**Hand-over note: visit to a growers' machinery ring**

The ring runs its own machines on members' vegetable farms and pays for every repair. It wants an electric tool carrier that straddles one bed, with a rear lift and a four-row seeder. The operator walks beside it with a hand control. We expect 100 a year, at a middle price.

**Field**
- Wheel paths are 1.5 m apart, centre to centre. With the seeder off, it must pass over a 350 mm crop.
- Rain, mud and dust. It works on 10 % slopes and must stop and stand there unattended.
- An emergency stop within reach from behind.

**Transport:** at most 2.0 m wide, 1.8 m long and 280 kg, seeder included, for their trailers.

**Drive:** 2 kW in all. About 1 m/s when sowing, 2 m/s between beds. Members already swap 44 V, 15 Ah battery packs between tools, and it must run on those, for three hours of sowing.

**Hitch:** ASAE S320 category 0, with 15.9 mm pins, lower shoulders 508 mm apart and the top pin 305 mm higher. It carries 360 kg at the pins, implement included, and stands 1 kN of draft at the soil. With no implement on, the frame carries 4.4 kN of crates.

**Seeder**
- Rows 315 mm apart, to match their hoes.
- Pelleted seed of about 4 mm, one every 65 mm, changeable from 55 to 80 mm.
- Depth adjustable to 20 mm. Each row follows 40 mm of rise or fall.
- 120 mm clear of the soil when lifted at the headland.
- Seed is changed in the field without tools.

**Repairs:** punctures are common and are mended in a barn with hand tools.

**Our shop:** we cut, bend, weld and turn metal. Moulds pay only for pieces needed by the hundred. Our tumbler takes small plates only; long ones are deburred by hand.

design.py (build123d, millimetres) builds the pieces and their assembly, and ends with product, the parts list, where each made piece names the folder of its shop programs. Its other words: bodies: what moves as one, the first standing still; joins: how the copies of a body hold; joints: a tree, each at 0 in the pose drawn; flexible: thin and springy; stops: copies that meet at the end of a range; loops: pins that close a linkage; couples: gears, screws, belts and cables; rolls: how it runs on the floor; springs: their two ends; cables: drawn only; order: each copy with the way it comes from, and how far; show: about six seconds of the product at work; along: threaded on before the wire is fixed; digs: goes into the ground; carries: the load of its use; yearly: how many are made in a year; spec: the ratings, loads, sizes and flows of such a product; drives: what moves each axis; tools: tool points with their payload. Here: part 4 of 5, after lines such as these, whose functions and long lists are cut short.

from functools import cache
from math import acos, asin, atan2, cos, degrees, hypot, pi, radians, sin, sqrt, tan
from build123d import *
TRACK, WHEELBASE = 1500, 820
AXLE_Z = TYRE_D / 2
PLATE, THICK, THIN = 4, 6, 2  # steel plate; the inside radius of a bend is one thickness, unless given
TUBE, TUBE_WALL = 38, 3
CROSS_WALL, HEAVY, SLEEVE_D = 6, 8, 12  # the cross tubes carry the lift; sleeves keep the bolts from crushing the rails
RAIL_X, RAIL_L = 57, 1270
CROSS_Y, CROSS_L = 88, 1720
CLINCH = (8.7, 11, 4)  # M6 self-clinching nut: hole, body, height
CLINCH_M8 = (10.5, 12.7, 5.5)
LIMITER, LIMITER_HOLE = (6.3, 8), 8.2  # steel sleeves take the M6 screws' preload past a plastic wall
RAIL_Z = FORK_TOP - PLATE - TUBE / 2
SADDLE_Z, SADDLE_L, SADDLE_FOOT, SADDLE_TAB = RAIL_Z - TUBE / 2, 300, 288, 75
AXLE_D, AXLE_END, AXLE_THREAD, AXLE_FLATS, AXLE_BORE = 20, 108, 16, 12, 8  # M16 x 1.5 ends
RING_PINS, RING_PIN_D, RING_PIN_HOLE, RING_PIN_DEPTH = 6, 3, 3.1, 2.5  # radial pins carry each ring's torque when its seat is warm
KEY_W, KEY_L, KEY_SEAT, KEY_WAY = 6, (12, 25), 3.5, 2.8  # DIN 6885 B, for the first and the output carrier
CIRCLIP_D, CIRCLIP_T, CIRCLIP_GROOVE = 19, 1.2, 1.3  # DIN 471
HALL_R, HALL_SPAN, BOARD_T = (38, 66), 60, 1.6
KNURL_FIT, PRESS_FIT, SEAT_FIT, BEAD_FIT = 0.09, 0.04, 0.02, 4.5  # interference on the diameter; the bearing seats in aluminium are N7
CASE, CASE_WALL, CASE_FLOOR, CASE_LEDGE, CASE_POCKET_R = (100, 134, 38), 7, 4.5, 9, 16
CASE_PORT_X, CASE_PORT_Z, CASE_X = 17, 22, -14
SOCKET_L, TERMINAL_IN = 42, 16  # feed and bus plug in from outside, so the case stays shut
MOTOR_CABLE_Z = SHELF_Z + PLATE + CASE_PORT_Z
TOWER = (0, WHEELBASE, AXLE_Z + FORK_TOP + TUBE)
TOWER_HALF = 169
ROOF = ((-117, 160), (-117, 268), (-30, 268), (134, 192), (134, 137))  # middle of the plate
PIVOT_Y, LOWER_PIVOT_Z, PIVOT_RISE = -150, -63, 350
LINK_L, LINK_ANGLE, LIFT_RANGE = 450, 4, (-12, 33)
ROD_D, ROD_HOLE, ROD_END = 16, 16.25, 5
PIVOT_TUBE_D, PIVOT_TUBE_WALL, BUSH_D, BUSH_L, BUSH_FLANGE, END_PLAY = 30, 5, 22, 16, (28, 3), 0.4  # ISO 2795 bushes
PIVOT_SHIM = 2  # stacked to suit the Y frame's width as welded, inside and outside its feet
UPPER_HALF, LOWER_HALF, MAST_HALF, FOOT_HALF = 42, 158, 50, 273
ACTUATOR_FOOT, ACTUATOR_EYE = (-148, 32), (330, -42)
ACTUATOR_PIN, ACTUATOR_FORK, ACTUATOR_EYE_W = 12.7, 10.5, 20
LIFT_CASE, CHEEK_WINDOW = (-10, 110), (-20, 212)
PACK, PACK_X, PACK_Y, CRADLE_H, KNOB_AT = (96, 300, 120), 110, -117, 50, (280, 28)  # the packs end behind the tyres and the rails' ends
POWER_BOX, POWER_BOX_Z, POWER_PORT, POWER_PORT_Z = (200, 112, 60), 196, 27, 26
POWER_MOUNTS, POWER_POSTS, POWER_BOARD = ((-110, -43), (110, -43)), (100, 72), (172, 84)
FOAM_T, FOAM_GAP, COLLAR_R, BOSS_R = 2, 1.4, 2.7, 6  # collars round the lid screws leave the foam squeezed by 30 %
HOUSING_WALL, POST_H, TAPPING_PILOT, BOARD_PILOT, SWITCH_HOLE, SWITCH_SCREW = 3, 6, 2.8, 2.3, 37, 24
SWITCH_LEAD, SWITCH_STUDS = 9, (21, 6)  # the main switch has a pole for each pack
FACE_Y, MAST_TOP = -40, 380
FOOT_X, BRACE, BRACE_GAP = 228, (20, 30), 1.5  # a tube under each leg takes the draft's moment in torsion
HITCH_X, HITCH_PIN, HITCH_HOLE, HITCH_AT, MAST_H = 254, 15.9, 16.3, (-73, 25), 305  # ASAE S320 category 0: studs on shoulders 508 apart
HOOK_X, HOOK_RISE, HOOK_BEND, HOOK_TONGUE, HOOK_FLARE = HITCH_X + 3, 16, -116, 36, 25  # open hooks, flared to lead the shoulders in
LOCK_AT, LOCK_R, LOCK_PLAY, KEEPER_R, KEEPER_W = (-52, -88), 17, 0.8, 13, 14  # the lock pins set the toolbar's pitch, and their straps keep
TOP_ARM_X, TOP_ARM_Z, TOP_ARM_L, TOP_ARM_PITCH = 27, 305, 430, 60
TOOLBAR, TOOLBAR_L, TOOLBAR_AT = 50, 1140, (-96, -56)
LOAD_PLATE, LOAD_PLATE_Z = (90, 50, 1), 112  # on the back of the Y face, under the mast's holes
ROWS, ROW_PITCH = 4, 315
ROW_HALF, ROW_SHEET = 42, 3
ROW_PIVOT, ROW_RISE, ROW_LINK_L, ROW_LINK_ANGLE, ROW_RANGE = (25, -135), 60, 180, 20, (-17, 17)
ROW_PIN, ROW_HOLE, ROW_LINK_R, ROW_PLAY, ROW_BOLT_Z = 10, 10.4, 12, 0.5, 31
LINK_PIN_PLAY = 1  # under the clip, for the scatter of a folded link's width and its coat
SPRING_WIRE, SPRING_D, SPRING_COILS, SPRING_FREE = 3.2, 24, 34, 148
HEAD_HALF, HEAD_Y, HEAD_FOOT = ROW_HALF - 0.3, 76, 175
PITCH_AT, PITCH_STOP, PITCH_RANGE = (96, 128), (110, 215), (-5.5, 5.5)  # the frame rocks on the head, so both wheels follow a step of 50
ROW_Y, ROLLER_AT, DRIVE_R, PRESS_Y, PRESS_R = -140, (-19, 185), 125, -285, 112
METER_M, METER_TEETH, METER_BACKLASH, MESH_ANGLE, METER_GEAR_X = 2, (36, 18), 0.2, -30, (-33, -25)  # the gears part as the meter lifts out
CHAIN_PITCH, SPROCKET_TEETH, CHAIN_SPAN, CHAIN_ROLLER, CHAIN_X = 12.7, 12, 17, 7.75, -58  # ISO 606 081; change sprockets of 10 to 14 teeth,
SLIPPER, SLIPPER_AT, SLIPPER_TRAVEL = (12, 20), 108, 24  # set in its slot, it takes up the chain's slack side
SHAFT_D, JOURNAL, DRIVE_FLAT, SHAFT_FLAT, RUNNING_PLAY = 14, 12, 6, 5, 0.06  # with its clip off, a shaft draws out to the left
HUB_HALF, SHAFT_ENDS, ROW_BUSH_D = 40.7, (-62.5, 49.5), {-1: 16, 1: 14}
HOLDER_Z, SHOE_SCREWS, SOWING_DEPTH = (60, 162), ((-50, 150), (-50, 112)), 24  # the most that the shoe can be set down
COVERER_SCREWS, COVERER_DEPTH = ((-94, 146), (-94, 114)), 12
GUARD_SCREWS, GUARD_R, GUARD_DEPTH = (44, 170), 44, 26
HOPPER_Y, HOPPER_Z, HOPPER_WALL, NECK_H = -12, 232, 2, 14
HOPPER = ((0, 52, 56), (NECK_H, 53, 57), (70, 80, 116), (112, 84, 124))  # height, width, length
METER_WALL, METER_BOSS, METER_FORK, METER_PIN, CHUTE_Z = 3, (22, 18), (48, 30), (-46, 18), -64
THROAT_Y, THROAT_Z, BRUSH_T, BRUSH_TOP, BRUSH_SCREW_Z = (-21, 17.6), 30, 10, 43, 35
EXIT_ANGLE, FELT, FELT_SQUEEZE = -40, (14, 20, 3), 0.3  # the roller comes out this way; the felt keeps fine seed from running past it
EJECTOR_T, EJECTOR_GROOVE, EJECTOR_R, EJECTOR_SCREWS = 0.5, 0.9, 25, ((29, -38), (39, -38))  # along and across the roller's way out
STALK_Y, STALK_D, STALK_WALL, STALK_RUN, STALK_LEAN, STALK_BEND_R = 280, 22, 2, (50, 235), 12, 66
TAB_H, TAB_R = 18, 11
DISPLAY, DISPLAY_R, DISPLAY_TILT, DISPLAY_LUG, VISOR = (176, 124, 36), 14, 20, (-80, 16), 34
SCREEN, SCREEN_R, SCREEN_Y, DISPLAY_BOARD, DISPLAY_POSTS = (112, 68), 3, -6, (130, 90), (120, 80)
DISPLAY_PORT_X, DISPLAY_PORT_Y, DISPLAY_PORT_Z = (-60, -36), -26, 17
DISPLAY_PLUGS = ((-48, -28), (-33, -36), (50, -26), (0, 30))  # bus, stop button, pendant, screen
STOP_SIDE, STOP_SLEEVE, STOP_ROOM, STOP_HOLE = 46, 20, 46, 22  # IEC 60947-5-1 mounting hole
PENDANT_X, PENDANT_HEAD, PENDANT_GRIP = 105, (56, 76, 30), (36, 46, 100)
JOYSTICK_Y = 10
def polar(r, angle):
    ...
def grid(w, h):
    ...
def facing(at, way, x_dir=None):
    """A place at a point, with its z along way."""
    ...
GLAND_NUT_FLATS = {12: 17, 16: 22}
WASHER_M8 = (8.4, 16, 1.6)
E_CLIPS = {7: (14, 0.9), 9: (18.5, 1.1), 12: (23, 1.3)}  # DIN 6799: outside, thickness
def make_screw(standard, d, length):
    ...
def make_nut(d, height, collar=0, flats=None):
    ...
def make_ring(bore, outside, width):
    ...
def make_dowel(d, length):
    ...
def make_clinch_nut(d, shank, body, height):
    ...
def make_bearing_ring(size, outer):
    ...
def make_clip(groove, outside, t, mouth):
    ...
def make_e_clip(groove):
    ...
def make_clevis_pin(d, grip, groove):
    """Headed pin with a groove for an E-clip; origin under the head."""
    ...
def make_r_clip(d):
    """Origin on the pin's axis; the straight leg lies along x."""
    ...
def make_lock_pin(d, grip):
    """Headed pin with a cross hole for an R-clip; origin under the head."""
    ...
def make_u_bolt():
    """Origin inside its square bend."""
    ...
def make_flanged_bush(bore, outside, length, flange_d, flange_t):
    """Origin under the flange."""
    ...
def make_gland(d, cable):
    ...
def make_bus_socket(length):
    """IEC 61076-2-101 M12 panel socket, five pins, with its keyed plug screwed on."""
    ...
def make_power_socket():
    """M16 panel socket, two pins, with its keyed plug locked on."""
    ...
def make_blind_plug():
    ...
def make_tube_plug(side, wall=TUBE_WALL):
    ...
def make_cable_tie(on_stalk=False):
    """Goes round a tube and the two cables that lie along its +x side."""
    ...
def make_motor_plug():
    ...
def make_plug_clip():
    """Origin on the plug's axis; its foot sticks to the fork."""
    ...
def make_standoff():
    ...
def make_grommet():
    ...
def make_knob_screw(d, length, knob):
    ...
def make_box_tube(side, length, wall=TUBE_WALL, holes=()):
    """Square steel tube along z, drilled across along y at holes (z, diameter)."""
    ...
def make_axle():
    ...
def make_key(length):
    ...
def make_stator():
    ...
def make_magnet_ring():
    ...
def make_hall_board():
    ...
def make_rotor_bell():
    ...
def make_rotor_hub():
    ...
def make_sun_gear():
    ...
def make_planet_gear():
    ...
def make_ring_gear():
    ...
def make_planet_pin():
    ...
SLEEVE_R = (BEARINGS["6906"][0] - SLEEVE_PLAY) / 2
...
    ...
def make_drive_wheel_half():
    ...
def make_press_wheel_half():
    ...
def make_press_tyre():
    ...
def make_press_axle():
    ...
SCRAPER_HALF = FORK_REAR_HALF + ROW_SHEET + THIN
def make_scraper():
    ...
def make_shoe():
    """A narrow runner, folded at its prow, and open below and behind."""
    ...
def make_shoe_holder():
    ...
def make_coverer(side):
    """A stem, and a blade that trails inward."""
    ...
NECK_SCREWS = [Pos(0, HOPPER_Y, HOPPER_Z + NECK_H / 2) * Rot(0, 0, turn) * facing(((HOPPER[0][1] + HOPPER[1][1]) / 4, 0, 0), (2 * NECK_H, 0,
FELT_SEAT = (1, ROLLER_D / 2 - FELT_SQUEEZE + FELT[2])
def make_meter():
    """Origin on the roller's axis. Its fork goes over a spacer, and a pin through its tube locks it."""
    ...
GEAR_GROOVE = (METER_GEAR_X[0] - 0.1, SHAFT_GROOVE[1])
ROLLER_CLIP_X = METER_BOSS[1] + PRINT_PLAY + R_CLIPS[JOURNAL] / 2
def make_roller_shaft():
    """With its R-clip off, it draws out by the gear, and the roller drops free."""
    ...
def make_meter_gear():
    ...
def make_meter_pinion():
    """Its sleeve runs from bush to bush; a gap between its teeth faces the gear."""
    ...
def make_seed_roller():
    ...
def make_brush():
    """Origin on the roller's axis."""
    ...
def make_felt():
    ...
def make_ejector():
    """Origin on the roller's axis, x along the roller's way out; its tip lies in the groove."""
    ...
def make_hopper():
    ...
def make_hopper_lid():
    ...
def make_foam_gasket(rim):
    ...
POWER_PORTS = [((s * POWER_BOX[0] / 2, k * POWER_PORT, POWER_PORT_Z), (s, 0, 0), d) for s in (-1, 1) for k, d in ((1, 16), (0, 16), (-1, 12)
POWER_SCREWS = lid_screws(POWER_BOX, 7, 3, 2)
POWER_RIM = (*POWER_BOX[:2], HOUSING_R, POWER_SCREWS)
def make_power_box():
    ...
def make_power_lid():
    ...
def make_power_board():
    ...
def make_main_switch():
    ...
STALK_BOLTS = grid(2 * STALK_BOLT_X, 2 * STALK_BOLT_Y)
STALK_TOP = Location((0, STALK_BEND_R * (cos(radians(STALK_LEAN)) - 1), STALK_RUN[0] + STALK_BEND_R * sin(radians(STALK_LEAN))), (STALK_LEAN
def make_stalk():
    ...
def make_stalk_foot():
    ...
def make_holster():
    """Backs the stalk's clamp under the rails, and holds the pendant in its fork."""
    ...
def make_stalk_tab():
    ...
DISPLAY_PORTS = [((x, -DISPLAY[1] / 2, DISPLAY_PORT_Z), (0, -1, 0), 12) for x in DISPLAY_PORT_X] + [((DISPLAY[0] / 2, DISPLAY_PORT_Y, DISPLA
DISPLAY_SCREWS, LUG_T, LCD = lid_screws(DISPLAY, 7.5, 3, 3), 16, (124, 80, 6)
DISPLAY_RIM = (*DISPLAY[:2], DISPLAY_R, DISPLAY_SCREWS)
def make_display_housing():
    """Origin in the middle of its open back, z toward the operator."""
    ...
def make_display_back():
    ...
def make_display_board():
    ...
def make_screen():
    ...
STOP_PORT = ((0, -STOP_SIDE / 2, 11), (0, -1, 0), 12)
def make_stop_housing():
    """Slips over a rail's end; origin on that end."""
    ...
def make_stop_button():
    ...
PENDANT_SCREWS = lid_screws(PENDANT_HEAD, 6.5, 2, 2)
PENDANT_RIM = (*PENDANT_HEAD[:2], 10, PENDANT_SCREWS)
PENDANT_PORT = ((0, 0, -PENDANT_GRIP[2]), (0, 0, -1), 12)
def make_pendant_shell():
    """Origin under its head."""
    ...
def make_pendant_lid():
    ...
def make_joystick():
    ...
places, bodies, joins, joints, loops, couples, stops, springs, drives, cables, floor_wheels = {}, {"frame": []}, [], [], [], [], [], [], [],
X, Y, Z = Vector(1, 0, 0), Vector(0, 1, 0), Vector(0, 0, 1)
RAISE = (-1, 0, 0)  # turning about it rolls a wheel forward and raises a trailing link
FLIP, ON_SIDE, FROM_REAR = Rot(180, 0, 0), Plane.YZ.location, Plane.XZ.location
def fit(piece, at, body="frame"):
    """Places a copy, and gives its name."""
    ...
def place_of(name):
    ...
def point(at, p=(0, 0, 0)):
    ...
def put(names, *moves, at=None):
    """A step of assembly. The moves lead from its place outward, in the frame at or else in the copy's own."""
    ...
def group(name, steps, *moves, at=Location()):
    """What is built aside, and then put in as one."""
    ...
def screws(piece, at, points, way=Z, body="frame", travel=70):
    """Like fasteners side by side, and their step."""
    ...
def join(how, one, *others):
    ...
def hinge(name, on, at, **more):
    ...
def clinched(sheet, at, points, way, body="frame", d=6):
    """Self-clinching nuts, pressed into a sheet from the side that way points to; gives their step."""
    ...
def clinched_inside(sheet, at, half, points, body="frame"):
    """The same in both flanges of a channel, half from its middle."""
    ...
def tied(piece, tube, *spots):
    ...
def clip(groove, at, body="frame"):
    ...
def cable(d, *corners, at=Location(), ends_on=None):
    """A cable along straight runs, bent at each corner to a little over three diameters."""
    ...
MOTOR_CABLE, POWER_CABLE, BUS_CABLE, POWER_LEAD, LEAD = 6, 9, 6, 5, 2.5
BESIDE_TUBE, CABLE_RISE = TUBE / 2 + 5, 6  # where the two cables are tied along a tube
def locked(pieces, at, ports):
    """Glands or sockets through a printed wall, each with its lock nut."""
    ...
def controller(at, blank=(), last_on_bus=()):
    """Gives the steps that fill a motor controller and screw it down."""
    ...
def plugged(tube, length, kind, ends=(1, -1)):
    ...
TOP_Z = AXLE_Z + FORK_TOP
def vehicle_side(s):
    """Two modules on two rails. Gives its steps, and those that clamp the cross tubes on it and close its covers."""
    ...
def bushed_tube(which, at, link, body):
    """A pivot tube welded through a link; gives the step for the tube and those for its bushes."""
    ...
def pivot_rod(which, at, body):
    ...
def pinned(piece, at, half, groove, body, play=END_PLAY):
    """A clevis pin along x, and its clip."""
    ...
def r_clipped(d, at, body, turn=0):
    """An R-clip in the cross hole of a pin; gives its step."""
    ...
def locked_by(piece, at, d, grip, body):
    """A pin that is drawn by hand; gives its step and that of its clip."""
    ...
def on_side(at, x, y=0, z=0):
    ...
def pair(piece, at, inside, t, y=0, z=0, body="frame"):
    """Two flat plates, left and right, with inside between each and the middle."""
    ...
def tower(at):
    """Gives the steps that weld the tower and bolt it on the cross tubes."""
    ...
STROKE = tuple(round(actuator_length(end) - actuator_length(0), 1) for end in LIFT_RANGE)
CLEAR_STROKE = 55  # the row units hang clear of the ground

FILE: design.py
def lift(at):
    """Gives the steps that hang links, actuator and Y frame on the tower."""
    upper_at, lower_at = (at * Location((0, PIVOT_Y, z), (-LINK_ANGLE, 0, 0)) for z in (UPPER_PIVOT_Z, LOWER_PIVOT_Z))
    rear, y_frame = Pos(0, -LINK_L, 0), Pos(*LINKAGE)
    upper, lower = fit("Upper link", upper_at, "upper link"), fit("Lower link", lower_at, "lower link")
    eye_at = upper_at * Pos(0, -ACTUATOR_EYE[0], ACTUATOR_EYE[1])
    lugs = pair("Link lug", eye_at, ACTUATOR_FORK, THICK, body="upper link")
    join("weld", upper, *lugs)
    steps = []
    for link, body, link_at, kinds, extra in ((upper, "upper link", upper_at, ("upper", "upper"), [put(lugs, Z * -100, at=upper_at)]), (lower, "lower link", lower_at, ("front", "rear"), [])):
        tubes = [bushed_tube(kind, link_at * end, link, body) for kind, end in zip(kinds, (Location(), rear))]
        steps += [*group(body + " set", [put(link), *extra, *(tube for tube, _ in tubes), *(step for _, bushes in tubes for step in bushes)], Y * -120), *pivot_rod(kinds[0], Pos(link_at.position), "frame")]
        hinge(body, "frame", link_at)
    join("weld", "Upper pivot tube-2", *lugs)
    foot_at = at * Pos(0, *ACTUATOR_FOOT)
    along = (eye_at.position - foot_at.position).normalized()
    case, rod = fit("Actuator", facing(foot_at.position, along, X), "actuator"), fit("Actuator rod", facing(eye_at.position, along, X), "actuator rod")
    steps = [put([case, rod], Vector(0, -500, 30), at=at), *pinned("Actuator pin", foot_at, ACTUATOR_FORK + THICK, 9, "frame"), *steps, *pinned("Actuator pin", eye_at, ACTUATOR_FORK + THICK, 9, "upper link")]
    hinge("actuator", "frame", foot_at)
    joints.append({"name": "lift stroke", "type": "slide", "on": "actuator", "moves": "actuator rod", "at": point(place_of(case), (0, 0, 250)), "axis": list(along), "range": STROKE})
    loops.append({"between": ["actuator rod", "upper link"], "at": point(eye_at), "axis": RAISE})
    drives.append({"joint": "lift stroke", "by": [case, rod], "rated": 12000, "peak": 12000, "speed": 11, "brake": True})
    body = "y frame"
    face = fit("Y face", y_frame * Pos(0, FACE_Y, 0) * FROM_REAR, body)
    walls = [fit("Y wall", y_frame * Rot(0, 0, turn), body) for turn in (0, 180)]
    hooks = [fit(f"{name} hitch hook", y_frame, body) for name in ("Left", "Right")]
    arms, ribs = pair("Top arm", y_frame, TOP_ARM_X, THICK, HITCH_Y, TOP_ARM_Z, body), pair("Y rib", y_frame, MAST_HALF - PLATE, PLATE, body=body)
    braces = [fit("Y brace", y_frame * Pos(0, -FACE_Y - BRACE[0] / 2, 0) * Rot(0, 0, turn) * Pos(MAST_HALF, 0, BRACE_Z) * Rot(0, 90 + LEG_SLOPE, 0), body) for turn in (0, 180)]
    join("weld", face, *walls, *hooks, *arms)
    load_plate = fit("Load plate", y_frame * Pos(0, FACE_BACK, LOAD_PLATE_Z) * FROM_REAR, body)
    join("glue", face, load_plate)
    for wall, brace, rib in zip(walls, braces, reversed(ribs)):
        join("weld", wall, brace, rib)
        join("weld", rib, brace)
    hinge(body, "upper link", upper_at * rear)
    loops.append({"between": [body, "lower link"], "at": LINKAGE, "axis": RAISE})
    weld_steps = [put(face), put(walls, Y * 100, at=y_frame), put(ribs, Y * 100, at=y_frame), put(braces, Y * 60, at=y_frame), put(hooks, Y * -60, at=y_frame), put(arms, Y * -60, at=y_frame), put(load_plate, Z * 40),
                  *locked_by("Top hitch pin", y_frame * facing((TOP_ARM_X + THICK, HITCH_Y, TOP_PIN_Z), X, Y), HITCH_PIN, TOP_PIN_GRIP, body)]
    box = at * facing((TOWER_HALF + THICK, *LIFT_CASE), X, Z)
    start, over = Vector(point(box, (CASE[0] / 2 - TERMINAL_IN, 0, CASE_PORT_Z))), TOWER[2] + CHEEK_WINDOW[1]
    cable(MOTOR_CABLE, start, (start.X, start.Y, over), (130, start.Y, over), ends_on=["actuator", point(place_of(case), (38, ACTUATOR_MOTOR / 2, 53)), [-1, 0, 0]])
    return [*steps, *group("y frame set", weld_steps, Z * 32, Y * -120), *pivot_rod("upper", y_frame * Pos(0, 0, PIVOT_RISE), body), *pivot_rod("rear", y_frame, body), *controller(box)], box

def seed_meter(tag, at, row, roller):
    """Gives the steps that build one meter with its hopper, and its gear."""
    axis = at * Pos(0, *ROLLER_AT)
    way_out, shaft_at = axis * Rot(EXIT_ANGLE, 0, 0), axis * Rot(MESH_ANGLE, 0, 0) * ON_SIDE
    meter, felt = fit("Meter", axis, row), fit("Felt", way_out * facing((0, *FELT_SEAT), -Z, Y), row)
    shaft, gear = fit("Roller shaft", shaft_at, roller), fit("Meter gear", shaft_at, roller)
    hopper, lid = fit("Hopper", at * Pos(0, HOPPER_Y, HOPPER_Z), row), fit("Hopper lid", at * Pos(0, HOPPER_Y, HOPPER_Z + HOPPER[-1][0]), row)
    join("glue", meter, felt)
    join("snap", hopper, lid)
    hinge(roller, row, shaft_at)
    shaft_steps = [put(shaft), put(gear, Z * -30), clip(9, shaft_at * Pos(0, 0, GEAR_GROOVE[0] - E_CLIPS[9][1]), roller)]
    return [put(meter), put(fit("Ejector", on_side(way_out, -EJECTOR_T / 2), row), X * 80), screws("Tapping screw 2.9x9.5", way_out, [(EJECTOR_T / 2, *p) for p in EJECTOR_SCREWS], X, row),
            put(felt, X * 60), put(fit("Seed roller", shaft_at, roller), Y * 90, at=way_out), *group(f"{tag} roller shaft", shaft_steps, X * -70),
            r_clipped(JOURNAL, shaft_at * Pos(0, 0, ROLLER_CLIP_X), roller, 90), put(fit("Brush", axis, row), Z * 60), screws("Screw M4x12", axis, [(0, THROAT_Y[0] - METER_WALL, BRUSH_SCREW_Z)], -Y, row),
            put(hopper, Z * 40), *(put(fit("Screw M5x12 button", at * place * Pos(0, 0, METER_WALL), row), Z * 30) for place in NECK_SCREWS),
            *(put(fit("Lock nut M5", at * place * Pos(0, 0, -HOPPER_WALL) * FLIP, row), place.z_axis.direction * -10, Z * 130, at=at) for place in NECK_SCREWS), put(lid, Z * 40)], gear


def row_unit(n, x):
    """Gives the steps that build one row unit, and those that clamp it to the toolbar."""
    words = ("frame", "head", "upper link", "float", "drive wheel", "countershaft", "roller", "press wheel", "shoe")
    row, head_body, upper, lower, drive, counter, roller, press, opener = (f"row {n} {word}" for word in words)
    bar, at, outer, lifted = Pos(x, BAR_Y, BAR_Z), Pos(x, ROW_Y, 0), ROW_HALF + ROW_SHEET, {"lift stroke": CLEAR_STROKE}
    across = lambda x, y, z, s=1: at * facing((x, y, z), X * s, Y)
    on_plate = lambda piece, s, points, half=outer, body=row, travel=40: screws(piece, at, [(s * half, y, z) for y, z in points], X * s, body, travel)
    outside = lambda piece, points, half=outer, body=row: [on_plate(piece, s, points, half, body) for s in (-1, 1)]
    plates = [fit("Left side plate", at, row), fit("Right side plate", at, row)]
    bushes = [[fit(f"Shaft bush {ROW_BUSH_D[s]}", across(s * ROW_HALF, y, z, -s), row) for y, z in SHAFTS] for s in (-1, 1)]
    for plate, its in zip(plates, bushes):
        join("press", plate, *its)
    shaft_at = [at * Pos(0, y, z) * Rot(-CHAIN_SLOPE, 0, 0) * ON_SIDE for y, z in SHAFTS]
    turning = list(zip(shaft_at, (drive, counter)))
    shafts = [fit("Row shaft", place, body) for place, body in turning]
    drive_halves, pinion = [fit("Drive wheel half", shaft_at[0] * Rot(0, turn, 0), drive) for turn in (180, 0)], fit("Meter pinion", shaft_at[1], counter)
    press_at = across(0, PRESS_Y, PRESS_R)
    press_halves, tyre = [fit("Press wheel half", press_at * turn, press) for turn in (Location(), FLIP)], fit("Press tyre", press_at, press)
    join("press", tyre, *press_halves)
    press_steps = [put(tyre), *(put(half, Z * 90) for half in press_halves), put(fit("Press axle", press_at, row), Z * 140)]
    head, spacers = fit("Row head", at, head_body), [fit("Row spacer", across(-ROW_HALF, y, z), row) for y, z in SPACERS]
    shoe, holder = fit("Shoe", at, opener), fit("Shoe holder", at, opener)
    join("weld", holder, shoe)
    shoe_steps = [put(holder), put(shoe, Y * 60), *clinched_inside(holder, at, ROW_HALF - ROW_SHEET, SHOE_SCREWS, opener)]
    shoe_screws = outside("Screw M6x10 button", SHOE_SCREWS, body=opener)
    setting = [shoe_screws[0]["put"][0], plates[0]]
    joints.append({"name": opener, "type": "slide", "on": row, "moves": opener, "at": point(at, (0, *SHOE_SCREWS[0])), "axis": (0, 0, 1), "range": (-SOWING_DEPTH, 0), "holds_by": setting, "after": lifted})
    stops.extend({"joint": opener, "at": end, "between": setting} for end in (-SOWING_DEPTH, 0))
    coverers = [fit(f"{name} coverer", at, row) for name in ("Left", "Right")]
    coverer_steps = [step for s, blade in zip((-1, 1), coverers) for step in
                     group(f"{blade} set", [put(blade), clinched(blade, at, [(s * (ROW_HALF - THIN), y, z) for y, z in COVERER_SCREWS], X * -s, row)], Z * -170)]
    sprockets = [fit("Sprocket", place * Pos(0, 0, SPROCKET_SEAT - SPROCKET_T), body) for place, body in turning]
    chain, slipper_at = fit("Chain", shaft_at[1] * Pos(0, 0, CHAIN_X), row), on_chain(SLIPPER_AT, -SLIPPER_DROP)
    guard_at = shaft_at[1] * Pos(0, 0, -outer) * FLIP
    meter_steps, gear = seed_meter(f"row {n}", at, row, roller)
    steps = [put(plates[0]), put(bushes[0], Z * 30), clinched(plates[0], at, [(-ROW_HALF, y, z) for y, z in GUARD_AT], X, row), on_plate("Slipper", -1, [slipper_at]),
             on_plate("Screw M5x30 button", -1, [slipper_at], outer + SLIPPER[1]), on_plate("Lock nut M5", 1, [slipper_at], -ROW_HALF),
             *group(f"row {n} drive", [put(shafts[0]), *(put(half, X * 130, at=at) for half in drive_halves)], X * 130), *group(f"row {n} counter", [put(shafts[1]), put(pinion, Z * 100)], X * 130),
             put(head, Z * 140), put(spacers, Z * 100), *group(f"row {n} press", press_steps, X * 150),
             *group(f"row {n} right side", [put(plates[1]), put(bushes[1], Z * 30)], X * 60), on_plate("Screw M5x100", -1, SPACERS, travel=110), on_plate("Lock nut M5", 1, SPACERS),
             put(fit("Scraper", at * Pos(0, PRESS_Y, PRESS_R), row), Y * -160),
             *outside("Screw M6x16 button", [(PRESS_Y, PRESS_R)], SCRAPER_HALF), *group(f"row {n} shoe set", shoe_steps, Z * -170), *shoe_screws, *coverer_steps, *outside("Screw M6x10 button", COVERER_SCREWS),
             *(clip(9, place * Pos(0, 0, SHAFT_CLIP_X) * Rot(0, 0, 90), body) for place, body in turning), put(sprockets, Z * -30), {"put": [chain], "in_place": "opened"},
             *(clip(9, place * Pos(0, 0, SHAFT_GROOVE[0] - E_CLIPS[9][1]) * Rot(0, 0, turn), body) for (place, body), turn in zip(turning, (0, 180))),
             put(fit("Chain guard", guard_at, row), Z * 40), screws("Guard sleeve", guard_at, [(s, 0) for s in GUARD_SCREWS], body=row),
             screws("Screw M6x10 button", guard_at, [(s, 0, THIN) for s in GUARD_SCREWS], body=row),
             *group(f"row {n} meter", meter_steps, Vector(0, *polar(-14, MESH_ANGLE)), Z * 130), *locked_by("Meter pin", across(-outer, *on_meter(*METER_PIN), -1), ROW_PIN, 2 * outer + END_PLAY, row)]
    bracket = fit("Row bracket", bar, "y frame")
    stop_screws = [fit("Screw M6x8", bar * facing((s * ROW_HALF, *row_stop()), X * s), "y frame") for s in (-1, 1)]
    fronts, backs = [bar * Pos(0, *p) for p in FRONT_PIVOTS], [at * Pos(0, *p) for p in HEAD_PIVOTS]
    links = [fit("Row link", front * Rot(ROW_LINK_ANGLE, 0, 0) * Pos(0, -ROW_LINK_L / 2, 0) * Rot(0, turn, 0), body) for front, turn, body in zip(fronts, (180, 0), (lower, upper))]
    a, b = fronts[0].position, (at * Pos(0, *SPRING_AT)).position
    spring = fit("Row spring", facing(a - (b - a).normalized() * (ROW_PIN + SPRING_WIRE) / 2, b - a, X.cross(b - a)), lower)
    springs.append({"copy": spring, "from": ["y frame", list(a)], "to": [head_body, list(b)]})
    pin = lambda place, body: pinned("Link pin", place, ROW_LINK_HALF, 7, body, LINK_PIN_PLAY)
    steps += [put(links, Y * 200, at=at), *pin(backs[0], head_body), *pin(backs[1], head_body), put(spring, Z * -200), put(bracket, Y * 100), *pin(fronts[0], "y frame"), *pin(fronts[1], "y frame"),
              *locked_by("Anchor pin", across(HEAD_HALF, *SPRING_AT), ROW_PIN, 2 * HEAD_HALF + END_PLAY, head_body), *(put(screw, Z * 20) for screw in stop_screws)]
    hinge(lower, "y frame", fronts[0], range=ROW_RANGE, holds_by="load", after=lifted)
    hinge(upper, "y frame", fronts[1])
    hinge(head_body, lower, backs[0])
    hinge(row, head_body, at * Pos(0, *PITCH_AT), range=PITCH_RANGE, holds_by="load", after=lifted)
    loops.append({"between": [head_body, upper], "at": point(backs[1]), "axis": RAISE})
    stops.extend({"joint": lower, "at": end, "between": [link, stop_screws[0]]} for end, link in zip(ROW_RANGE, reversed(links)))
    stops.extend({"joint": row, "at": end, "between": [spacers[1], head]} for end in PITCH_RANGE)
    for place, body in (*turning, (press_at, press)):
        hinge(body, row, place)
    couples.extend([{"follows": counter, "drive": drive, "between": sprockets[::-1], "belt": chain}, {"follows": roller, "drive": counter, "ratio": -METER_TEETH[1] / METER_TEETH[0], "between": [gear, pinion]}])
    floor_wheels.extend([[drive, *drive_halves], [press, tyre]])
    clamp = fit("Row clamp", bar * Pos(0, TOOLBAR / 2 + HEAVY, 0) * FROM_REAR, "y frame")
    bolts = [(0, -TOOLBAR / 2 - THICK, s * ROW_BOLT_Z) for s in (-1, 1)]
    return [*group(f"row {n}", steps, Z * -200), put(clamp, Y * 60, at=bar), screws("Bolt M10x80", bar, bolts, -Y, "y frame", 90),
            screws("Lock nut M10", bar, [(0, TOOLBAR / 2 + HEAVY, z) for _, _, z in bolts], Y, "y frame")]


def seeder():
    body, y_frame = "y frame", Pos(*LINKAGE)
    toolbar = fit("Toolbar", Pos(0, BAR_Y, BAR_Z) * ON_SIDE, body)
    plates = pair("Hitch plate", y_frame, HITCH_X - THICK, THICK, body=body)
    studs = [fit("Hitch stud", y_frame * facing((s * HITCH_X, *HITCH_AT), X * s, Z), body) for s in (-1, 1)]
    join("weld", toolbar, *plates)
    for plate, stud in zip(plates, studs):
        join("weld", plate, stud)  # on the inner face
    steps = [put(toolbar), put(plates, X * 80), *(put(stud, Z * 30) for stud in studs), *plugged(toolbar, TOOLBAR_L, "Toolbar"),
             *(step for n in range(ROWS) for step in row_unit(n + 1, (n - (ROWS - 1) / 2) * ROW_PITCH))]
    steps = group("seeder", steps, Z * (HOOK_RISE + HITCH_PIN / 2 + 2), Y * -700)
    for s, keeper in zip((-1, 1), pair("Keeper", y_frame, HOOK_X + HEAVY, ROW_SHEET, body=body)):
        pin, its_clip = locked_by("Hitch pin", y_frame * facing((s * (HITCH_X - THICK), *LOCK_AT), X * -s, -Y), HITCH_PIN, LOCK_GRIP, body)
        steps += [pin, put(keeper, Z * (40 * s)), its_clip]
    return steps


def supply(at, lift_box):
    """Gives the steps for the power box and the packs, and lays the cables that leave them."""
    box = at * facing((0, ROOF[-1][0] + PLATE / 2, POWER_BOX_Z), Y, -X)
    board_z, lid_z = HOUSING_WALL + POST_H + 2, POWER_BOX[2] + HOUSING_WALL
    lid_steps = [put(fit("Power lid", box * Pos(0, 0, POWER_BOX[2]))), put(fit("Main switch", box * Pos(0, 0, lid_z)), Z * 40), screws("Tapping screw 3.5x13", box, [(s * SWITCH_SCREW, 0, lid_z + 3) for s in (-1, 1)])]
    steps = [put(fit("Power box", box), Z * 150), screws("Box sleeve", box, POWER_MOUNTS), screws("Screw M6x16 button", box * Pos(0, 0, HEAVY), POWER_MOUNTS),
             put(fit("Power board", box * Pos(0, 0, board_z)), Z * 80),
             screws("Tapping screw 2.9x9.5", box * Pos(0, 0, board_z + BOARD_T), grid(*POWER_POSTS)), *locked(("Gland M16", "Power socket", "Bus socket") * 2, box, POWER_PORTS),
             put(fit("Power gasket", box * Pos(0, 0, POWER_BOX[2] - FOAM_GAP)), Z * 20), *group("power lid", lid_steps, Z * 60, at=box), screws("Tapping screw 3.5x13", box * Pos(0, 0, lid_z), POWER_SCREWS)]
    y, (battery_z, feed_z, bus_z) = box.position.Y + POWER_PORT_Z, (box.position.Z + k * POWER_PORT for k in (1, 0, -1))
    inside, socket, tube_y, tube_z, motor_z = POWER_BOX[0] / 2 - TERMINAL_IN - 4, POWER_BOX[0] / 2 + SOCKET_L, WHEELBASE + CROSS_Y + BESIDE_TUBE, TOP_Z + TUBE / 2, AXLE_Z + MOTOR_CABLE_Z
    for s in (-1, 1):
        pack_at = at * Pos(s * (PACK_X + PACK_PLAY), PACK_Y, PLATE + THIN)  # the knob draws it against the cradle's wall
        pack, plug = fit("Battery pack", pack_at), fit("Pack plug", pack_at * facing((s * PACK[0] / 2, *PACK_PLUG), X * s))
        join("press", pack, plug)  # a bayonet plug
        steps += [put(pack, Y * 400), put(plug, Z * 30), screws("Star knob", at * Pos(s * PACK_X, PACK_Y, PLATE), [(s * CRADLE_HALF, *KNOB_AT)], X * s)]
        end = Vector(point(place_of(plug), (0, 0, 30)))
        cable(POWER_CABLE, end, end + X * (32 * s), (end.X + 32 * s, y, battery_z), (s * inside, y, battery_z))
        cable(POWER_LEAD, (s * (POWER_BOX[0] / 2 - 8), 0, POWER_PORT_Z), (s * inside, 0, POWER_PORT_Z), at=box)
        for stud, terminal in zip(SWITCH_STUDS, (SWITCH_LEAD, -SWITCH_LEAD)):
            cable(POWER_LEAD, (s * SWITCH_LEAD, terminal, lid_z - 18), (s * SWITCH_LEAD, stud, board_z + 4), at=box)
        cable(LEAD, (s * (POWER_BOX[0] / 2 - 8), -POWER_PORT, POWER_PORT_Z), (s * inside, -POWER_PORT, POWER_PORT_Z), (s * inside, -POWER_PORT, board_z + 4), at=box)
    feed_x, bus_x = TRACK / 2 + CASE_X + CASE_PORT_X, TRACK / 2 + CASE_X - CASE_PORT_X
    to_feed = lambda s: [(s * 615, tube_y, tube_z + CABLE_RISE), (s * 615, 1020, motor_z), (s * feed_x, 1020, motor_z), (s * feed_x, WHEELBASE + CASE[1] / 2 + SOCKET_L, motor_z)]
    to_bus = lambda s: [(s * 590, tube_y, tube_z - CABLE_RISE), (s * 590, 992, motor_z), (s * bus_x, 992, motor_z), (s * bus_x, WHEELBASE + CASE[1] / 2 + SOCKET_L, motor_z)]
    cable(POWER_CABLE, (-socket, y, feed_z), (-200, y, feed_z), (-240, tube_y, tube_z + CABLE_RISE), *to_feed(-1))
    cable(BUS_CABLE, (-socket, y, bus_z), (-184, y, bus_z), (-224, tube_y, tube_z - CABLE_RISE), *to_bus(-1))
    port = lambda x, end: point(lift_box, (x, end * (CASE[1] / 2 + SOCKET_L), CASE_PORT_Z))
    (x, way_in, high), (_, way_out, low) = port(CASE_PORT_X, -1), port(-CASE_PORT_X, 1)
    cable(POWER_CABLE, (socket, y, feed_z), (x, y, feed_z), (x, y, high), (x, way_in, high))
    cable(BUS_CABLE, (socket, y, bus_z), (182, y, bus_z), (182, y - 17, low + 30), (x, 945, low), (x, way_in, low))
    cable(POWER_CABLE, (x, way_out, high), (x, 664, high), (240, 664, 645), (240, tube_y + 6, 645), (320, tube_y, tube_z + CABLE_RISE), *to_feed(1))
    cable(BUS_CABLE, (x, way_out, low), (x, 680, low), (224, 680, 662), (224, tube_y + 22, 662), (224, tube_y, tube_z - CABLE_RISE), *to_bus(1))
    return [*steps, tied("Cable tie", "Cross tube-2", *(on_side(at, s * x, CROSS_Y, -TUBE / 2) for s in (-1, 1) for x in (360, 520)))]


def controls():
    """Gives the steps for the stalk, display, pendant and stop button."""
    rail_top = AXLE_Z + RAIL_Z + TUBE / 2
    at = Pos(TRACK / 2, STALK_Y, rail_top)
    foot, stalk, tab = fit("Stalk foot", at), fit("Stalk", at), fit("Stalk tab", on_side(at * STALK_TOP, -THICK / 2))
    join("weld", stalk, foot, tab)
    holster = fit("Holster", at * Pos(0, 0, -TUBE - THICK))
    knuckle = Pos((at * STALK_TOP * Pos(0, 0, TAB_H)).position)
    display = knuckle * Rot(90 - DISPLAY_TILT, 0, 0) * Pos(0, -DISPLAY_LUG[0], -DISPLAY_LUG[1])
    housing, screen = fit("Display housing", display), fit("Screen", display * Pos(0, SCREEN_Y, DISPLAY[2] - HOUSING_WALL))
    join("glue", housing, screen)
    back_steps = [put(fit("Display back", display)), put(fit("Display board", display * Pos(0, 0, POST_H + 1)), Z * 30), screws("Tapping screw 2.9x9.5", display * Pos(0, 0, POST_H + 1 + BOARD_T), grid(*DISPLAY_POSTS))]
    display_steps = [put(housing), put(screen, Z * -60), *locked(("Bus socket", "Gland M12", "Pendant socket"), display, DISPLAY_PORTS),
                     put(fit("Display gasket", display * Pos(0, 0, FOAM_GAP - FOAM_T)), Z * -20), *group("display back", back_steps, Z * -40, at=display), screws("Tapping screw 3.5x13", display * Pos(0, 0, -HOUSING_WALL), DISPLAY_SCREWS, -Z)]
    grip = at * Pos(PENDANT_X, 0, -TUBE)
    shell, lid_at = fit("Pendant shell", grip), grip * Pos(0, 0, PENDANT_HEAD[2])
    join("rests", shell, holster)
    lid_steps = [put(fit("Pendant lid", lid_at)), put(fit("Joystick", lid_at * Pos(0, JOYSTICK_Y, HOUSING_WALL)), Z * 40), screws("Panel nut", lid_at, [(0, JOYSTICK_Y)], -Z)]
    pendant_steps = [put(shell), *locked(["Gland M12"], grip, [PENDANT_PORT]), put(fit("Pendant gasket", lid_at * Pos(0, 0, -FOAM_GAP)), Z * 20),
                     *group("pendant lid", lid_steps, Z * 40), screws("Tapping screw 3.5x13", lid_at * Pos(0, 0, HOUSING_WALL), PENDANT_SCREWS)]
    stop = place_of("Stop rail-1") * Pos(0, 0, RAIL_L / 2)
    stop_steps = [put(fit("Stop housing", stop)), *locked(["Gland M12"], stop, [STOP_PORT]), put(fit("Stop button", stop * Pos(0, 0, STOP_ROOM)), Z * 40), screws("Panel nut", stop * Pos(0, 0, STOP_ROOM - HOUSING_WALL), [(0, 0)], -Z)]
    x, motor_z, over = TRACK / 2, AXLE_Z + MOTOR_CABLE_Z, AXLE_Z + SADDLE_FOOT + 4
    up_the_stalk = lambda s: [(x + 24 + 4 * s, 228 + 3 * s, over), (x + 24 + 4 * s, 228 + 3 * s, rail_top + 25), (x + 5 * s, STALK_Y - 20, rail_top + 80), (x + 5 * s, STALK_Y - 46, rail_top + 200)]
    port = lambda k, out: point(display, Vector(DISPLAY_PORTS[k][0]) + Vector(DISPLAY_PORTS[k][1]) * out)
    bus_x, socket_y = x + CASE_X - CASE_PORT_X, -CASE[1] / 2 - SOCKET_L
    cable(BUS_CABLE, (bus_x, socket_y, motor_z), (bus_x, socket_y - 22, motor_z), (x + 10, socket_y - 22, over), *up_the_stalk(-1), port(0, SOCKET_L + 22), port(0, SOCKET_L))
    jacket_end = Vector(STOP_PORT[0]) + Y * 10
    cable(LEAD, jacket_end, (0, 0, jacket_end.Z), (0, 0, STOP_ROOM - 24), at=stop)  # only the cores turn up to the button
    cable(5, point(stop, jacket_end), point(stop, (0, -66, 11)), (x + 45, -140, over), *up_the_stalk(1), port(1, 55), port(1, -22))
    cable(5, port(2, SOCKET_L), port(2, SOCKET_L + 30), point(grip, (60, 0, -PENDANT_GRIP[2] - 45)), point(grip, (0, 0, -PENDANT_GRIP[2] - 45)), point(grip, (0, 0, -20)), point(grip, (0, JOYSTICK_Y, PENDANT_HEAD[2] - 19)))
    for k in (0, 2):
        (x, y), inner = DISPLAY_PLUGS[k], Vector(DISPLAY_PORTS[k][0]) - Vector(DISPLAY_PORTS[k][1]) * 8
        cable(LEAD, inner, *([inner + Y * 10] if k == 0 else []), (x, y, DISPLAY_PORT_Z), (x, y, POST_H + 1 + BOARD_T), at=display)
    cable(0.5, (*DISPLAY_PLUGS[3], DISPLAY[2] - HOUSING_WALL - LCD[2]), (*DISPLAY_PLUGS[3], POST_H + 4), at=display)
    return [*group("stalk", [put(foot), put(stalk, Z * 30), put(tab, Y * 40)], Z * 60), put(holster, Z * -60), screws("Bolt M8x60", at * Pos(0, 0, THICK), STALK_BOLTS, travel=66),
            screws("Lock nut M8", at * Pos(0, 0, -TUBE - THICK), STALK_BOLTS, -Z), *group("display", display_steps, Y * 200, at=display),
            screws("Washer M8", knuckle, [(THICK / 2 + LUG_T, 0, 0)], X, travel=10), screws("Bolt M8x35", knuckle, [(THICK / 2 + LUG_T + WASHER_M8[2], 0, 0)], X, travel=39),
            screws("Lock nut M8", knuckle, [(-THICK / 2, 0, 0)], -X, travel=14), tied("Stalk cable tie", stalk, at * STALK_TOP * Pos(0, 0, -150) * Rot(0, 0, -90)),
            *group("pendant", pendant_steps, Z * 160), *group("stop", stop_steps, Z * 60, at=stop),
            *(screws(piece, stop, [(0, s * STOP_SIDE / 2, -STOP_SLEEVE / 2)], Y * s) for piece, s in (("Screw M5x55", 1), ("Lock nut M5", -1)))]


def lay_out():
    """Places every copy; gives the order of assembly."""
    at = Pos(*TOWER)
    tower_steps = tower(at)
    (left, left_clamps), (right, right_clamps) = vehicle_side(-1), vehicle_side(1)
    lift_steps, lift_box = lift(at)
    return [*group("left side", left), *group("tower", tower_steps, Z * 300), *left_clamps, *group("right side", right, X * 400), *right_clamps, *lift_steps, *controls(), *seeder(), *supply(at, lift_box)]


order = lay_out()

if __name__ == "__main__":
    assembly = Compound(children=[
        *[at * make_axle() for at in places["Axle"]],  # Axle
        *[at * make_rotor_bell() for at in places["Rotor bell"]],  # Rotor bell
        *[at * make_rotor_hub() for at in places["Rotor hub"]],  # Rotor hub
        *[at * make_ring_drum() for at in places["Ring drum"]],  # Ring drum
        *[at * make_sun_gear() for at in places["Sun gear"]],  # Sun gear
        *[at * make_planet_gear() for at in places["Planet gear"]],  # Planet gear
        *[at * make_ring_gear() for at in places["Ring gear"]],  # Ring gear
        *[at * make_planet_pin() for at in places["Planet pin"]],  # Planet pin
        *[at * make_carrier(0) for at in places["Carrier"]],  # Carrier
        *[at * make_carrier(1) for at in places["Output carrier"]],  # Output carrier
        *[at * make_hub_shell() for at in places["Hub shell"]],  # Hub shell
        *[at * make_hub_cover() for at in places["Hub cover"]],  # Hub cover
        *[at * make_rim_flange() for at in places["Rim flange"]],  # Rim flange
        *[at * make_hall_board() for at in places["Hall board"]],  # Hall board
        *[at * make_fork_plate(True) for at in places["Outer fork plate"]],  # Outer fork plate
        *[at * make_fork_plate(False) for at in places["Inner fork plate"]],  # Inner fork plate
        *[at * make_rail_saddle() for at in places["Rail saddle"]],  # Rail saddle
        *[at * make_shelf() for at in places["Shelf"]],  # Shelf
        *[at * make_torque_arm() for at in places["Torque arm"]],  # Torque arm
        *[at * make_cable_cover() for at in places["Cable cover"]],  # Cable cover
        *[at * make_controller_case() for at in places["Controller case"]],  # Controller case
        *[at * make_controller_lid() for at in places["Controller lid"]],  # Controller lid
        *[at * make_foam_gasket(POWER_RIM) for at in places["Power gasket"]],  # Power gasket
        *[at * make_foam_gasket(DISPLAY_RIM) for at in places["Display gasket"]],  # Display gasket
        *[at * make_foam_gasket(PENDANT_RIM) for at in places["Pendant gasket"]],  # Pendant gasket
        *[at * make_driver_board() for at in places["Driver board"]],  # Driver board
        *[at * make_box_tube(TUBE, RAIL_L, holes=RAIL_HOLES) for at in places["Side rail"]],  # Side rail
        *[at * make_box_tube(TUBE, RAIL_L, holes=STOP_RAIL_HOLES) for at in places["Stop rail"]],  # Stop rail
        *[at * make_box_tube(TUBE, CROSS_L, CROSS_WALL, CROSS_HOLES) for at in places["Cross tube"]],  # Cross tube
        *[at * make_tube_clamp() for at in places["Tube clamp"]],  # Tube clamp
        *[at * make_cheek() for at in places["Cheek"]],  # Cheek
        *[at * make_deck() for at in places["Deck"]],  # Deck
        *[at * make_deck_rib() for at in places["Deck rib"]],  # Deck rib
        *[at * make_tube_seat() for at in places["Tube seat"]],  # Tube seat
        *[at * make_roof() for at in places["Roof"]],  # Roof
        *[at * make_pivot_lug() for at in places["Pivot lug"]],  # Pivot lug
        *[at * make_deck_lug() for at in places["Deck lug"]],  # Deck lug
        *[at * make_cradle() for at in places["Cradle"]],  # Cradle
        *[at * make_upper_link() for at in places["Upper link"]],  # Upper link
        *[at * make_lower_link() for at in places["Lower link"]],  # Lower link
        *[at * make_link_lug() for at in places["Link lug"]],  # Link lug
        *[at * make_pivot_tube("upper") for at in places["Upper pivot tube"]],  # Upper pivot tube
        *[at * make_pivot_tube("front") for at in places["Front pivot tube"]],  # Front pivot tube
        *[at * make_pivot_tube("rear") for at in places["Rear pivot tube"]],  # Rear pivot tube
        *[at * make_pivot_rod("upper") for at in places["Upper pivot rod"]],  # Upper pivot rod
        *[at * make_pivot_rod("front") for at in places["Front pivot rod"]],  # Front pivot rod
        *[at * make_pivot_rod("rear") for at in places["Rear pivot rod"]],  # Rear pivot rod
        *[at * make_y_face() for at in places["Y face"]],  # Y face
        *[at * make_y_wall() for at in places["Y wall"]],  # Y wall
        *[at * make_y_brace() for at in places["Y brace"]],  # Y brace
        *[at * make_y_rib() for at in places["Y rib"]],  # Y rib
        *[at * make_hitch_hook(-1) for at in places["Left hitch hook"]],  # Left hitch hook
        *[at * make_hitch_hook(1) for at in places["Right hitch hook"]],  # Right hitch hook
        *[at * make_keeper() for at in places["Keeper"]],  # Keeper
        *[at * make_top_arm() for at in places["Top arm"]],  # Top arm
        *[at * make_load_plate() for at in places["Load plate"]],  # Load plate
        *[at * make_box_tube(TOOLBAR, TOOLBAR_L) for at in places["Toolbar"]],  # Toolbar
        *[at * make_hitch_plate() for at in places["Hitch plate"]],  # Hitch plate
        *[at * make_row_bracket() for at in places["Row bracket"]],  # Row bracket
        *[at * make_row_clamp() for at in places["Row clamp"]],  # Row clamp
        *[at * make_row_link() for at in places["Row link"]],  # Row link
        *[at * make_row_spring() for at in places["Row spring"]],  # Row spring
        *[at * make_row_head() for at in places["Row head"]],  # Row head
        *[at * make_side_plate(-1) for at in places["Left side plate"]],  # Left side plate
        *[at * make_side_plate(1) for at in places["Right side plate"]],  # Right side plate
        *[at * make_row_shaft() for at in places["Row shaft"]],  # Row shaft
        *[at * make_sprocket() for at in places["Sprocket"]],  # Sprocket
        *[at * make_chain_guard() for at in places["Chain guard"]],  # Chain guard
        *[at * make_drive_wheel_half() for at in places["Drive wheel half"]],  # Drive wheel half
        *[at * make_press_wheel_half() for at in places["Press wheel half"]],  # Press wheel half
        *[at * make_press_tyre() for at in places["Press tyre"]],  # Press tyre
        *[at * make_press_axle() for at in places["Press axle"]],  # Press axle
        *[at * make_scraper() for at in places["Scraper"]],  # Scraper
        *[at * make_shoe() for at in places["Shoe"]],  # Shoe
        *[at * make_shoe_holder() for at in places["Shoe holder"]],  # Shoe holder
        *[at * make_coverer(-1) for at in places["Left coverer"]],  # Left coverer
        *[at * make_coverer(1) for at in places["Right coverer"]],  # Right coverer
        *[at * make_meter() for at in places["Meter"]],  # Meter
        *[at * make_meter_gear() for at in places["Meter gear"]],  # Meter gear
        *[at * make_meter_pinion() for at in places["Meter pinion"]],  # Meter pinion
        *[at * make_roller_shaft() for at in places["Roller shaft"]],  # Roller shaft
        *[at * make_seed_roller() for at in places["Seed roller"]],  # Seed roller
        *[at * make_ejector() for at in places["Ejector"]],  # Ejector
        *[at * make_hopper() for at in places["Hopper"]],  # Hopper

        *[at * make_hopper_lid() for at in places["Hopper lid"]],  # Hopper lid
        *[at * make_power_box() for at in places["Power box"]],  # Power box
        *[at * make_power_lid() for at in places["Power lid"]],  # Power lid
        *[at * make_power_board() for at in places["Power board"]],  # Power board
        *[at * make_stalk() for at in places["Stalk"]],  # Stalk
        *[at * make_stalk_foot() for at in places["Stalk foot"]],  # Stalk foot
        *[at * make_stalk_tab() for at in places["Stalk tab"]],  # Stalk tab
        *[at * make_holster() for at in places["Holster"]],  # Holster
        *[at * make_display_housing() for at in places["Display housing"]],  # Display housing
        *[at * make_display_back() for at in places["Display back"]],  # Display back
        *[at * make_display_board() for at in places["Display board"]],  # Display board
        *[at * make_stop_housing() for at in places["Stop housing"]],  # Stop housing
        *[at * make_pendant_shell() for at in places["Pendant shell"]],  # Pendant shell
        *[at * make_pendant_lid() for at in places["Pendant lid"]],  # Pendant lid
        *[at * make_stator() for at in places["Stator"]],  # Stator
        *[at * make_magnet_ring() for at in places["Magnet ring"]],  # Magnet ring
        *[at * make_tyre() for at in places["Tyre"]],  # Tyre
        *[at * make_valve() for at in places["Tyre valve"]],  # Tyre valve
        *[at * make_shaft_seal() for at in places["Shaft seal"]],  # Shaft seal
        *[at * make_o_ring() for at in places["O-ring"]],  # O-ring
        *[at * make_bearing_ring("6204", False) for at in places["Bearing 6204 inner ring"]],  # Bearing 6204 inner ring
        *[at * make_bearing_ring("6204", True) for at in places["Bearing 6204 outer ring"]],  # Bearing 6204 outer ring
        *[at * make_bearing_ring("6906", False) for at in places["Bearing 6906 inner ring"]],  # Bearing 6906 inner ring
        *[at * make_bearing_ring("6906", True) for at in places["Bearing 6906 outer ring"]],  # Bearing 6906 outer ring
        *[at * make_bearing_ring("6804", False) for at in places["Bearing 6804 inner ring"]],  # Bearing 6804 inner ring
        *[at * make_bearing_ring("6804", True) for at in places["Bearing 6804 outer ring"]],  # Bearing 6804 outer ring
        *[at * make_bearing_ring("6000", False) for at in places["Bearing 6000 inner ring"]],  # Bearing 6000 inner ring
        *[at * make_bearing_ring("6000", True) for at in places["Bearing 6000 outer ring"]],  # Bearing 6000 outer ring
        *[at * make_key(KEY_L[0]) for at in places["Key"]],  # Key
        *[at * make_key(KEY_L[1]) for at in places["Output key"]],  # Output key
        *[at * make_dowel(RING_PIN_D, 12) for at in places["Dowel"]],  # Dowel
        *[at * make_ring(1.8, RING_PIN_D + PRESS_FIT, 4) for at in places["Spring pin"]],  # Spring pin
        *[at * make_clip(CIRCLIP_D, 24.2, CIRCLIP_T, 15) for at in places["Circlip"]],  # Circlip
        *[at * make_ring(AXLE_D + 0.1, 23.8, 1) for at in places["Shim"]],  # Shim
        *[at * make_ring(2 * SLEEVE_R + 0.1, 35, 1) for at in places["Output shim"]],  # Output shim
        *[at * make_nut(16, 14.8) for at in places["Axle nut"]],  # Axle nut
        *[at * make_ring(AXLE_D + 0.1, 26, 0.5) for at in places["Thrust washer"]],  # Thrust washer
        *[at * make_ring(MOTOR_CABLE, AXLE_BORE + 0.5, 12) for at in places["Cable seal"]],  # Cable seal
        *[at * make_motor_plug() for at in places["Motor plug"]],  # Motor plug
        *[at * make_plug_clip() for at in places["Plug clip"]],  # Plug clip
        *[at * make_controller_seal() for at in places["Controller seal"]],  # Controller seal
        *[at * make_ring(*LIMITER, THIN) for at in places["Guard sleeve"]],  # Guard sleeve
        *[at * make_ring(*LIMITER, HEAVY) for at in places["Box sleeve"]],  # Box sleeve
        *[at * make_ring(8.4, SLEEVE_D + PRESS_FIT, TUBE) for at in places["Rail sleeve"]],  # Rail sleeve
        *[at * make_cable_tie() for at in places["Cable tie"]],  # Cable tie
        *[at * make_cable_tie(True) for at in places["Stalk cable tie"]],  # Stalk cable tie
        *[at * make_clinch_nut(6, *CLINCH) for at in places["Clinch nut M6"]],  # Clinch nut M6
        *[at * make_clinch_nut(8, *CLINCH_M8) for at in places["Clinch nut M8"]],  # Clinch nut M8
        *[at * make_ring(*WASHER_M8) for at in places["Washer M8"]],  # Washer M8
        *[at * make_grommet() for at in places["Grommet"]],  # Grommet
        *[at * make_standoff() for at in places["Standoff"]],  # Standoff
        *[at * make_thermal_pad() for at in places["Thermal pad"]],  # Thermal pad
        *[at * make_gland(12, 6.5) for at in places["Gland M12"]],  # Gland M12
        *[at * make_gland(16, 9.5) for at in places["Gland M16"]],  # Gland M16
        *[at * make_blind_plug() for at in places["Blind plug"]],  # Blind plug
        *[at * make_power_socket() for at in places["Power socket"]],  # Power socket
        *[at * make_bus_socket(SOCKET_L) for at in places["Bus socket"]],  # Bus socket
        *[at * make_bus_socket(32) for at in places["Bus terminator"]],  # Bus terminator
        *[at * make_bus_socket(SOCKET_L) for at in places["Pendant socket"]],  # Pendant socket
        *[at * make_tube_plug(TUBE) for at in places["Rail plug"]],  # Rail plug
        *[at * make_tube_plug(TUBE, CROSS_WALL) for at in places["Cross tube plug"]],  # Cross tube plug
        *[at * make_tube_plug(TOOLBAR) for at in places["Toolbar plug"]],  # Toolbar plug
        *[at * make_pack() for at in places["Battery pack"]],  # Battery pack
        *[at * make_pack_plug() for at in places["Pack plug"]],  # Pack plug
        *[at * make_knob_screw(8, 12, 32) for at in places["Star knob"]],  # Star knob
        *[at * make_main_switch() for at in places["Main switch"]],  # Main switch
        *[at * make_actuator() for at in places["Actuator"]],  # Actuator
        *[at * make_actuator_rod() for at in places["Actuator rod"]],  # Actuator rod
        *[at * make_flanged_bush(ROD_D + 0.08, BUSH_D + PRESS_FIT, BUSH_L, *BUSH_FLANGE) for at in places["Pivot bush"]],  # Pivot bush
        *[at * make_ring(ROD_HOLE, BUSH_FLANGE[0], PIVOT_SHIM) for at in places["Pivot shim"]],  # Pivot shim
        *[at * make_flanged_bush(JOURNAL + 0.04, ROW_BUSH_D[1] + KNURL_FIT, 4, 20, 1) for at in places["Shaft bush 14"]],  # Shaft bush 14
        *[at * make_flanged_bush(SHAFT_D + 0.08, ROW_BUSH_D[-1] + KNURL_FIT, 4, 22, 1) for at in places["Shaft bush 16"]],  # Shaft bush 16
        *[at * make_clevis_pin(ACTUATOR_PIN, 2 * (ACTUATOR_FORK + THICK) + END_PLAY, 9) for at in places["Actuator pin"]],  # Actuator pin
        *[at * make_lock_pin(HITCH_PIN, LOCK_GRIP) for at in places["Hitch pin"]],  # Hitch pin
        *[at * make_lock_pin(HITCH_PIN, TOP_PIN_GRIP) for at in places["Top hitch pin"]],  # Top hitch pin
        *[at * make_hitch_stud() for at in places["Hitch stud"]],  # Hitch stud
        *[at * make_clevis_pin(ROW_PIN, 2 * ROW_LINK_HALF + LINK_PIN_PLAY, 7) for at in places["Link pin"]],  # Link pin
        *[at * make_ring(5.3, ROW_PIN, 2 * ROW_HALF) for at in places["Row spacer"]],  # Row spacer
        *[at * make_lock_pin(ROW_PIN, 2 * (ROW_HALF + ROW_SHEET) + END_PLAY) for at in places["Meter pin"]],  # Meter pin
        *[at * make_lock_pin(ROW_PIN, 2 * HEAD_HALF + END_PLAY) for at in places["Anchor pin"]],  # Anchor pin
        *[at * make_e_clip(7) for at in places["E-clip 7"]],  # E-clip 7
        *[at * make_e_clip(9) for at in places["E-clip 9"]],  # E-clip 9
        *[at * make_e_clip(12) for at in places["E-clip 12"]],  # E-clip 12
        *[at * make_r_clip(ROW_PIN) for at in places["R-clip 10"]],  # R-clip 10
        *[at * make_r_clip(JOURNAL) for at in places["R-clip 12"]],  # R-clip 12
        *[at * make_r_clip(HITCH_PIN) for at in places["R-clip 16"]],  # R-clip 16
        *[at * make_chain() for at in places["Chain"]],  # Chain
        *[at * make_ring(5.3, *SLIPPER) for at in places["Slipper"]],  # Slipper
        *[at * make_brush() for at in places["Brush"]],  # Brush
        *[at * make_felt() for at in places["Felt"]],  # Felt
        *[at * make_nut(12, 5, flats=GLAND_NUT_FLATS[12]) for at in places["Gland nut M12"]],  # Gland nut M12
        *[at * make_nut(16, 5, flats=GLAND_NUT_FLATS[16]) for at in places["Gland nut M16"]],  # Gland nut M16
        *[at * make_nut(5, 4.7, 1.5) for at in places["Lock nut M5"]],  # Lock nut M5
        *[at * make_screen() for at in places["Screen"]],  # Screen
        *[at * make_joystick() for at in places["Joystick"]],  # Joystick
        *[at * make_stop_button() for at in places["Stop button"]],  # Stop button
        *[at * make_ring(STOP_HOLE, 28, 5) for at in places["Panel nut"]],  # Panel nut
        *[at * make_nut(8, 6.8, 2.4) for at in places["Lock nut M8"]],  # Lock nut M8
        *[at * make_nut(10, 8.4, 3) for at in places["Lock nut M10"]],  # Lock nut M10
        *[at * make_u_bolt() for at in places["U-bolt"]],  # U-bolt
        *[at * make_screw("ISO4762", 3, 6) for at in places["Screw M3x6"]],  # Screw M3x6
        *[at * make_screw("ISO4762", 4, 12) for at in places["Screw M4x12"]],  # Screw M4x12
        *[at * make_screw("ISO4762", 4, 45) for at in places["Screw M4x45"]],  # Screw M4x45
        *[at * make_screw("ISO4762", 5, 20) for at in places["Screw M5x20"]],  # Screw M5x20
        *[at * make_screw("ISO4762", 5, 55) for at in places["Screw M5x55"]],  # Screw M5x55
        *[at * make_screw("ISO4762", 5, 100) for at in places["Screw M5x100"]],  # Screw M5x100
        *[at * make_screw("ISO4762", 6, 8) for at in places["Screw M6x8"]],  # Screw M6x8
        *[at * make_screw("ISO4762", 8, 35) for at in places["Bolt M8x35"]],  # Bolt M8x35
        *[at * make_screw("ISO4762", 8, 55) for at in places["Bolt M8x55"]],  # Bolt M8x55
        *[at * make_screw("ISO4762", 8, 60) for at in places["Bolt M8x60"]],  # Bolt M8x60
        *[at * make_screw("ISO4762", 8, 100) for at in places["Bolt M8x100"]],  # Bolt M8x100
        *[at * make_screw("ISO4762", 10, 80) for at in places["Bolt M10x80"]],  # Bolt M10x80
        *[at * make_screw("ISO7380", 5, 12) for at in places["Screw M5x12 button"]],  # Screw M5x12 button
        *[at * make_screw("ISO7380", 5, 30) for at in places["Screw M5x30 button"]],  # Screw M5x30 button
        *[at * make_screw("ISO7380", 6, 10) for at in places["Screw M6x10 button"]],  # Screw M6x10 button
        *[at * make_screw("ISO7380", 6, 12) for at in places["Screw M6x12 button"]],  # Screw M6x12 button
        *[at * make_screw("ISO7380", 6, 16) for at in places["Screw M6x16 button"]],  # Screw M6x16 button
        *[at * make_screw("ISO10642", 3, 8) for at in places["Screw M3x8 countersunk"]],  # Screw M3x8 countersunk
        *[at * make_screw("TAPPING", 2.9, 9.5) for at in places["Tapping screw 2.9x9.5"]],  # Tapping screw 2.9x9.5
        *[at * make_screw("TAPPING", 3.5, 13) for at in places["Tapping screw 3.5x13"]],  # Tapping screw 3.5x13
    ])

WHITE, GREEN, GREY, DARK, MILKY = "#eeece4 paint", "#17493d paint", "#63636b paint", "#222527 paint", "#c9c8de plastic"
STEEL, GEAR_STEEL, ALLOY, SHEET_ALLOY = "structural steel S355", "case-hardening steel 16MnCr5", "aluminium 6061-T6", "aluminium 5052-H32"
MOTOR = "frameless outer-rotor brushless motor 137x16, 44 V 500 W, 1.7 N m rated, 5.2 N m peak"
ACTUATOR = "ball screw linear actuator 48 V 7 A, 12 kN, 150 stroke, with brake, limit switches and potentiometer"


def made(piece, material, finish):
    return {piece: {"folder": piece.lower().replace(" ", "_"), "material": material, "finish": finish}}


def unit(name, finish, material, grams, *threads):
    return {"bought": name, "finish": finish, "material": material, "grams": grams, **({"threads": threads} if threads else {})}


def male(d, pitch, length):
    return {"male": True, "d": d, "pitch": pitch, "from": (0, 0, 0), "to": (0, 0, -length)}


def female(d, pitch, start, end):
    return {"male": False, "d": d, "pitch": pitch, "from": start, "to": end}


SOWING_RUN, HITCH_KG, SEEDER_KG, DRAFT_N = 1200, 360, 39, 1000  # the hitch's rating holds at its pins and includes the implement; the load plate cuts it for a load further back
hanging = lambda share: {f"row {n + 1} {word}": share * span[0] for n in range(ROWS) for word, span in (("float", ROW_RANGE), ("frame", PITCH_RANGE))}

product = {
    "name": "Electric tool carrier with four-row seeder",
    "yearly": 100,
    "pieces": {
        **made("Axle", "alloy steel 42CrMo4", "blackened steel"),
        **made("Rotor bell", ALLOY, "aluminium"),
        **made("Rotor hub", ALLOY, "aluminium"),
        **made("Ring drum", ALLOY, "aluminium"),
        **made("Sun gear", GEAR_STEEL, "steel"),
        **made("Planet gear", GEAR_STEEL, "steel"),
        **made("Ring gear", "alloy steel 42CrMo4", "steel"),
        **made("Planet pin", "steel C45", "steel"),
        **made("Carrier", "alloy steel 42CrMo4", "steel"),
        **made("Output carrier", "alloy steel 42CrMo4", "steel"),
        **made("Hub shell", "aluminium A356", "black paint"),
        **made("Hub cover", "aluminium A356", "black paint"),
        **made("Rim flange", ALLOY, "black paint"),
        **made("Hall board", "FR4", "green plastic"),
        **made("Outer fork plate", STEEL, WHITE),
        **made("Inner fork plate", STEEL, WHITE),
        **made("Rail saddle", STEEL, WHITE),
        **made("Shelf", STEEL, WHITE),
        **made("Torque arm", "alloy steel 42CrMo4", "zinc steel"),
        **made("Cable cover", SHEET_ALLOY, WHITE),
        **made("Controller case", ALLOY, "black paint"),
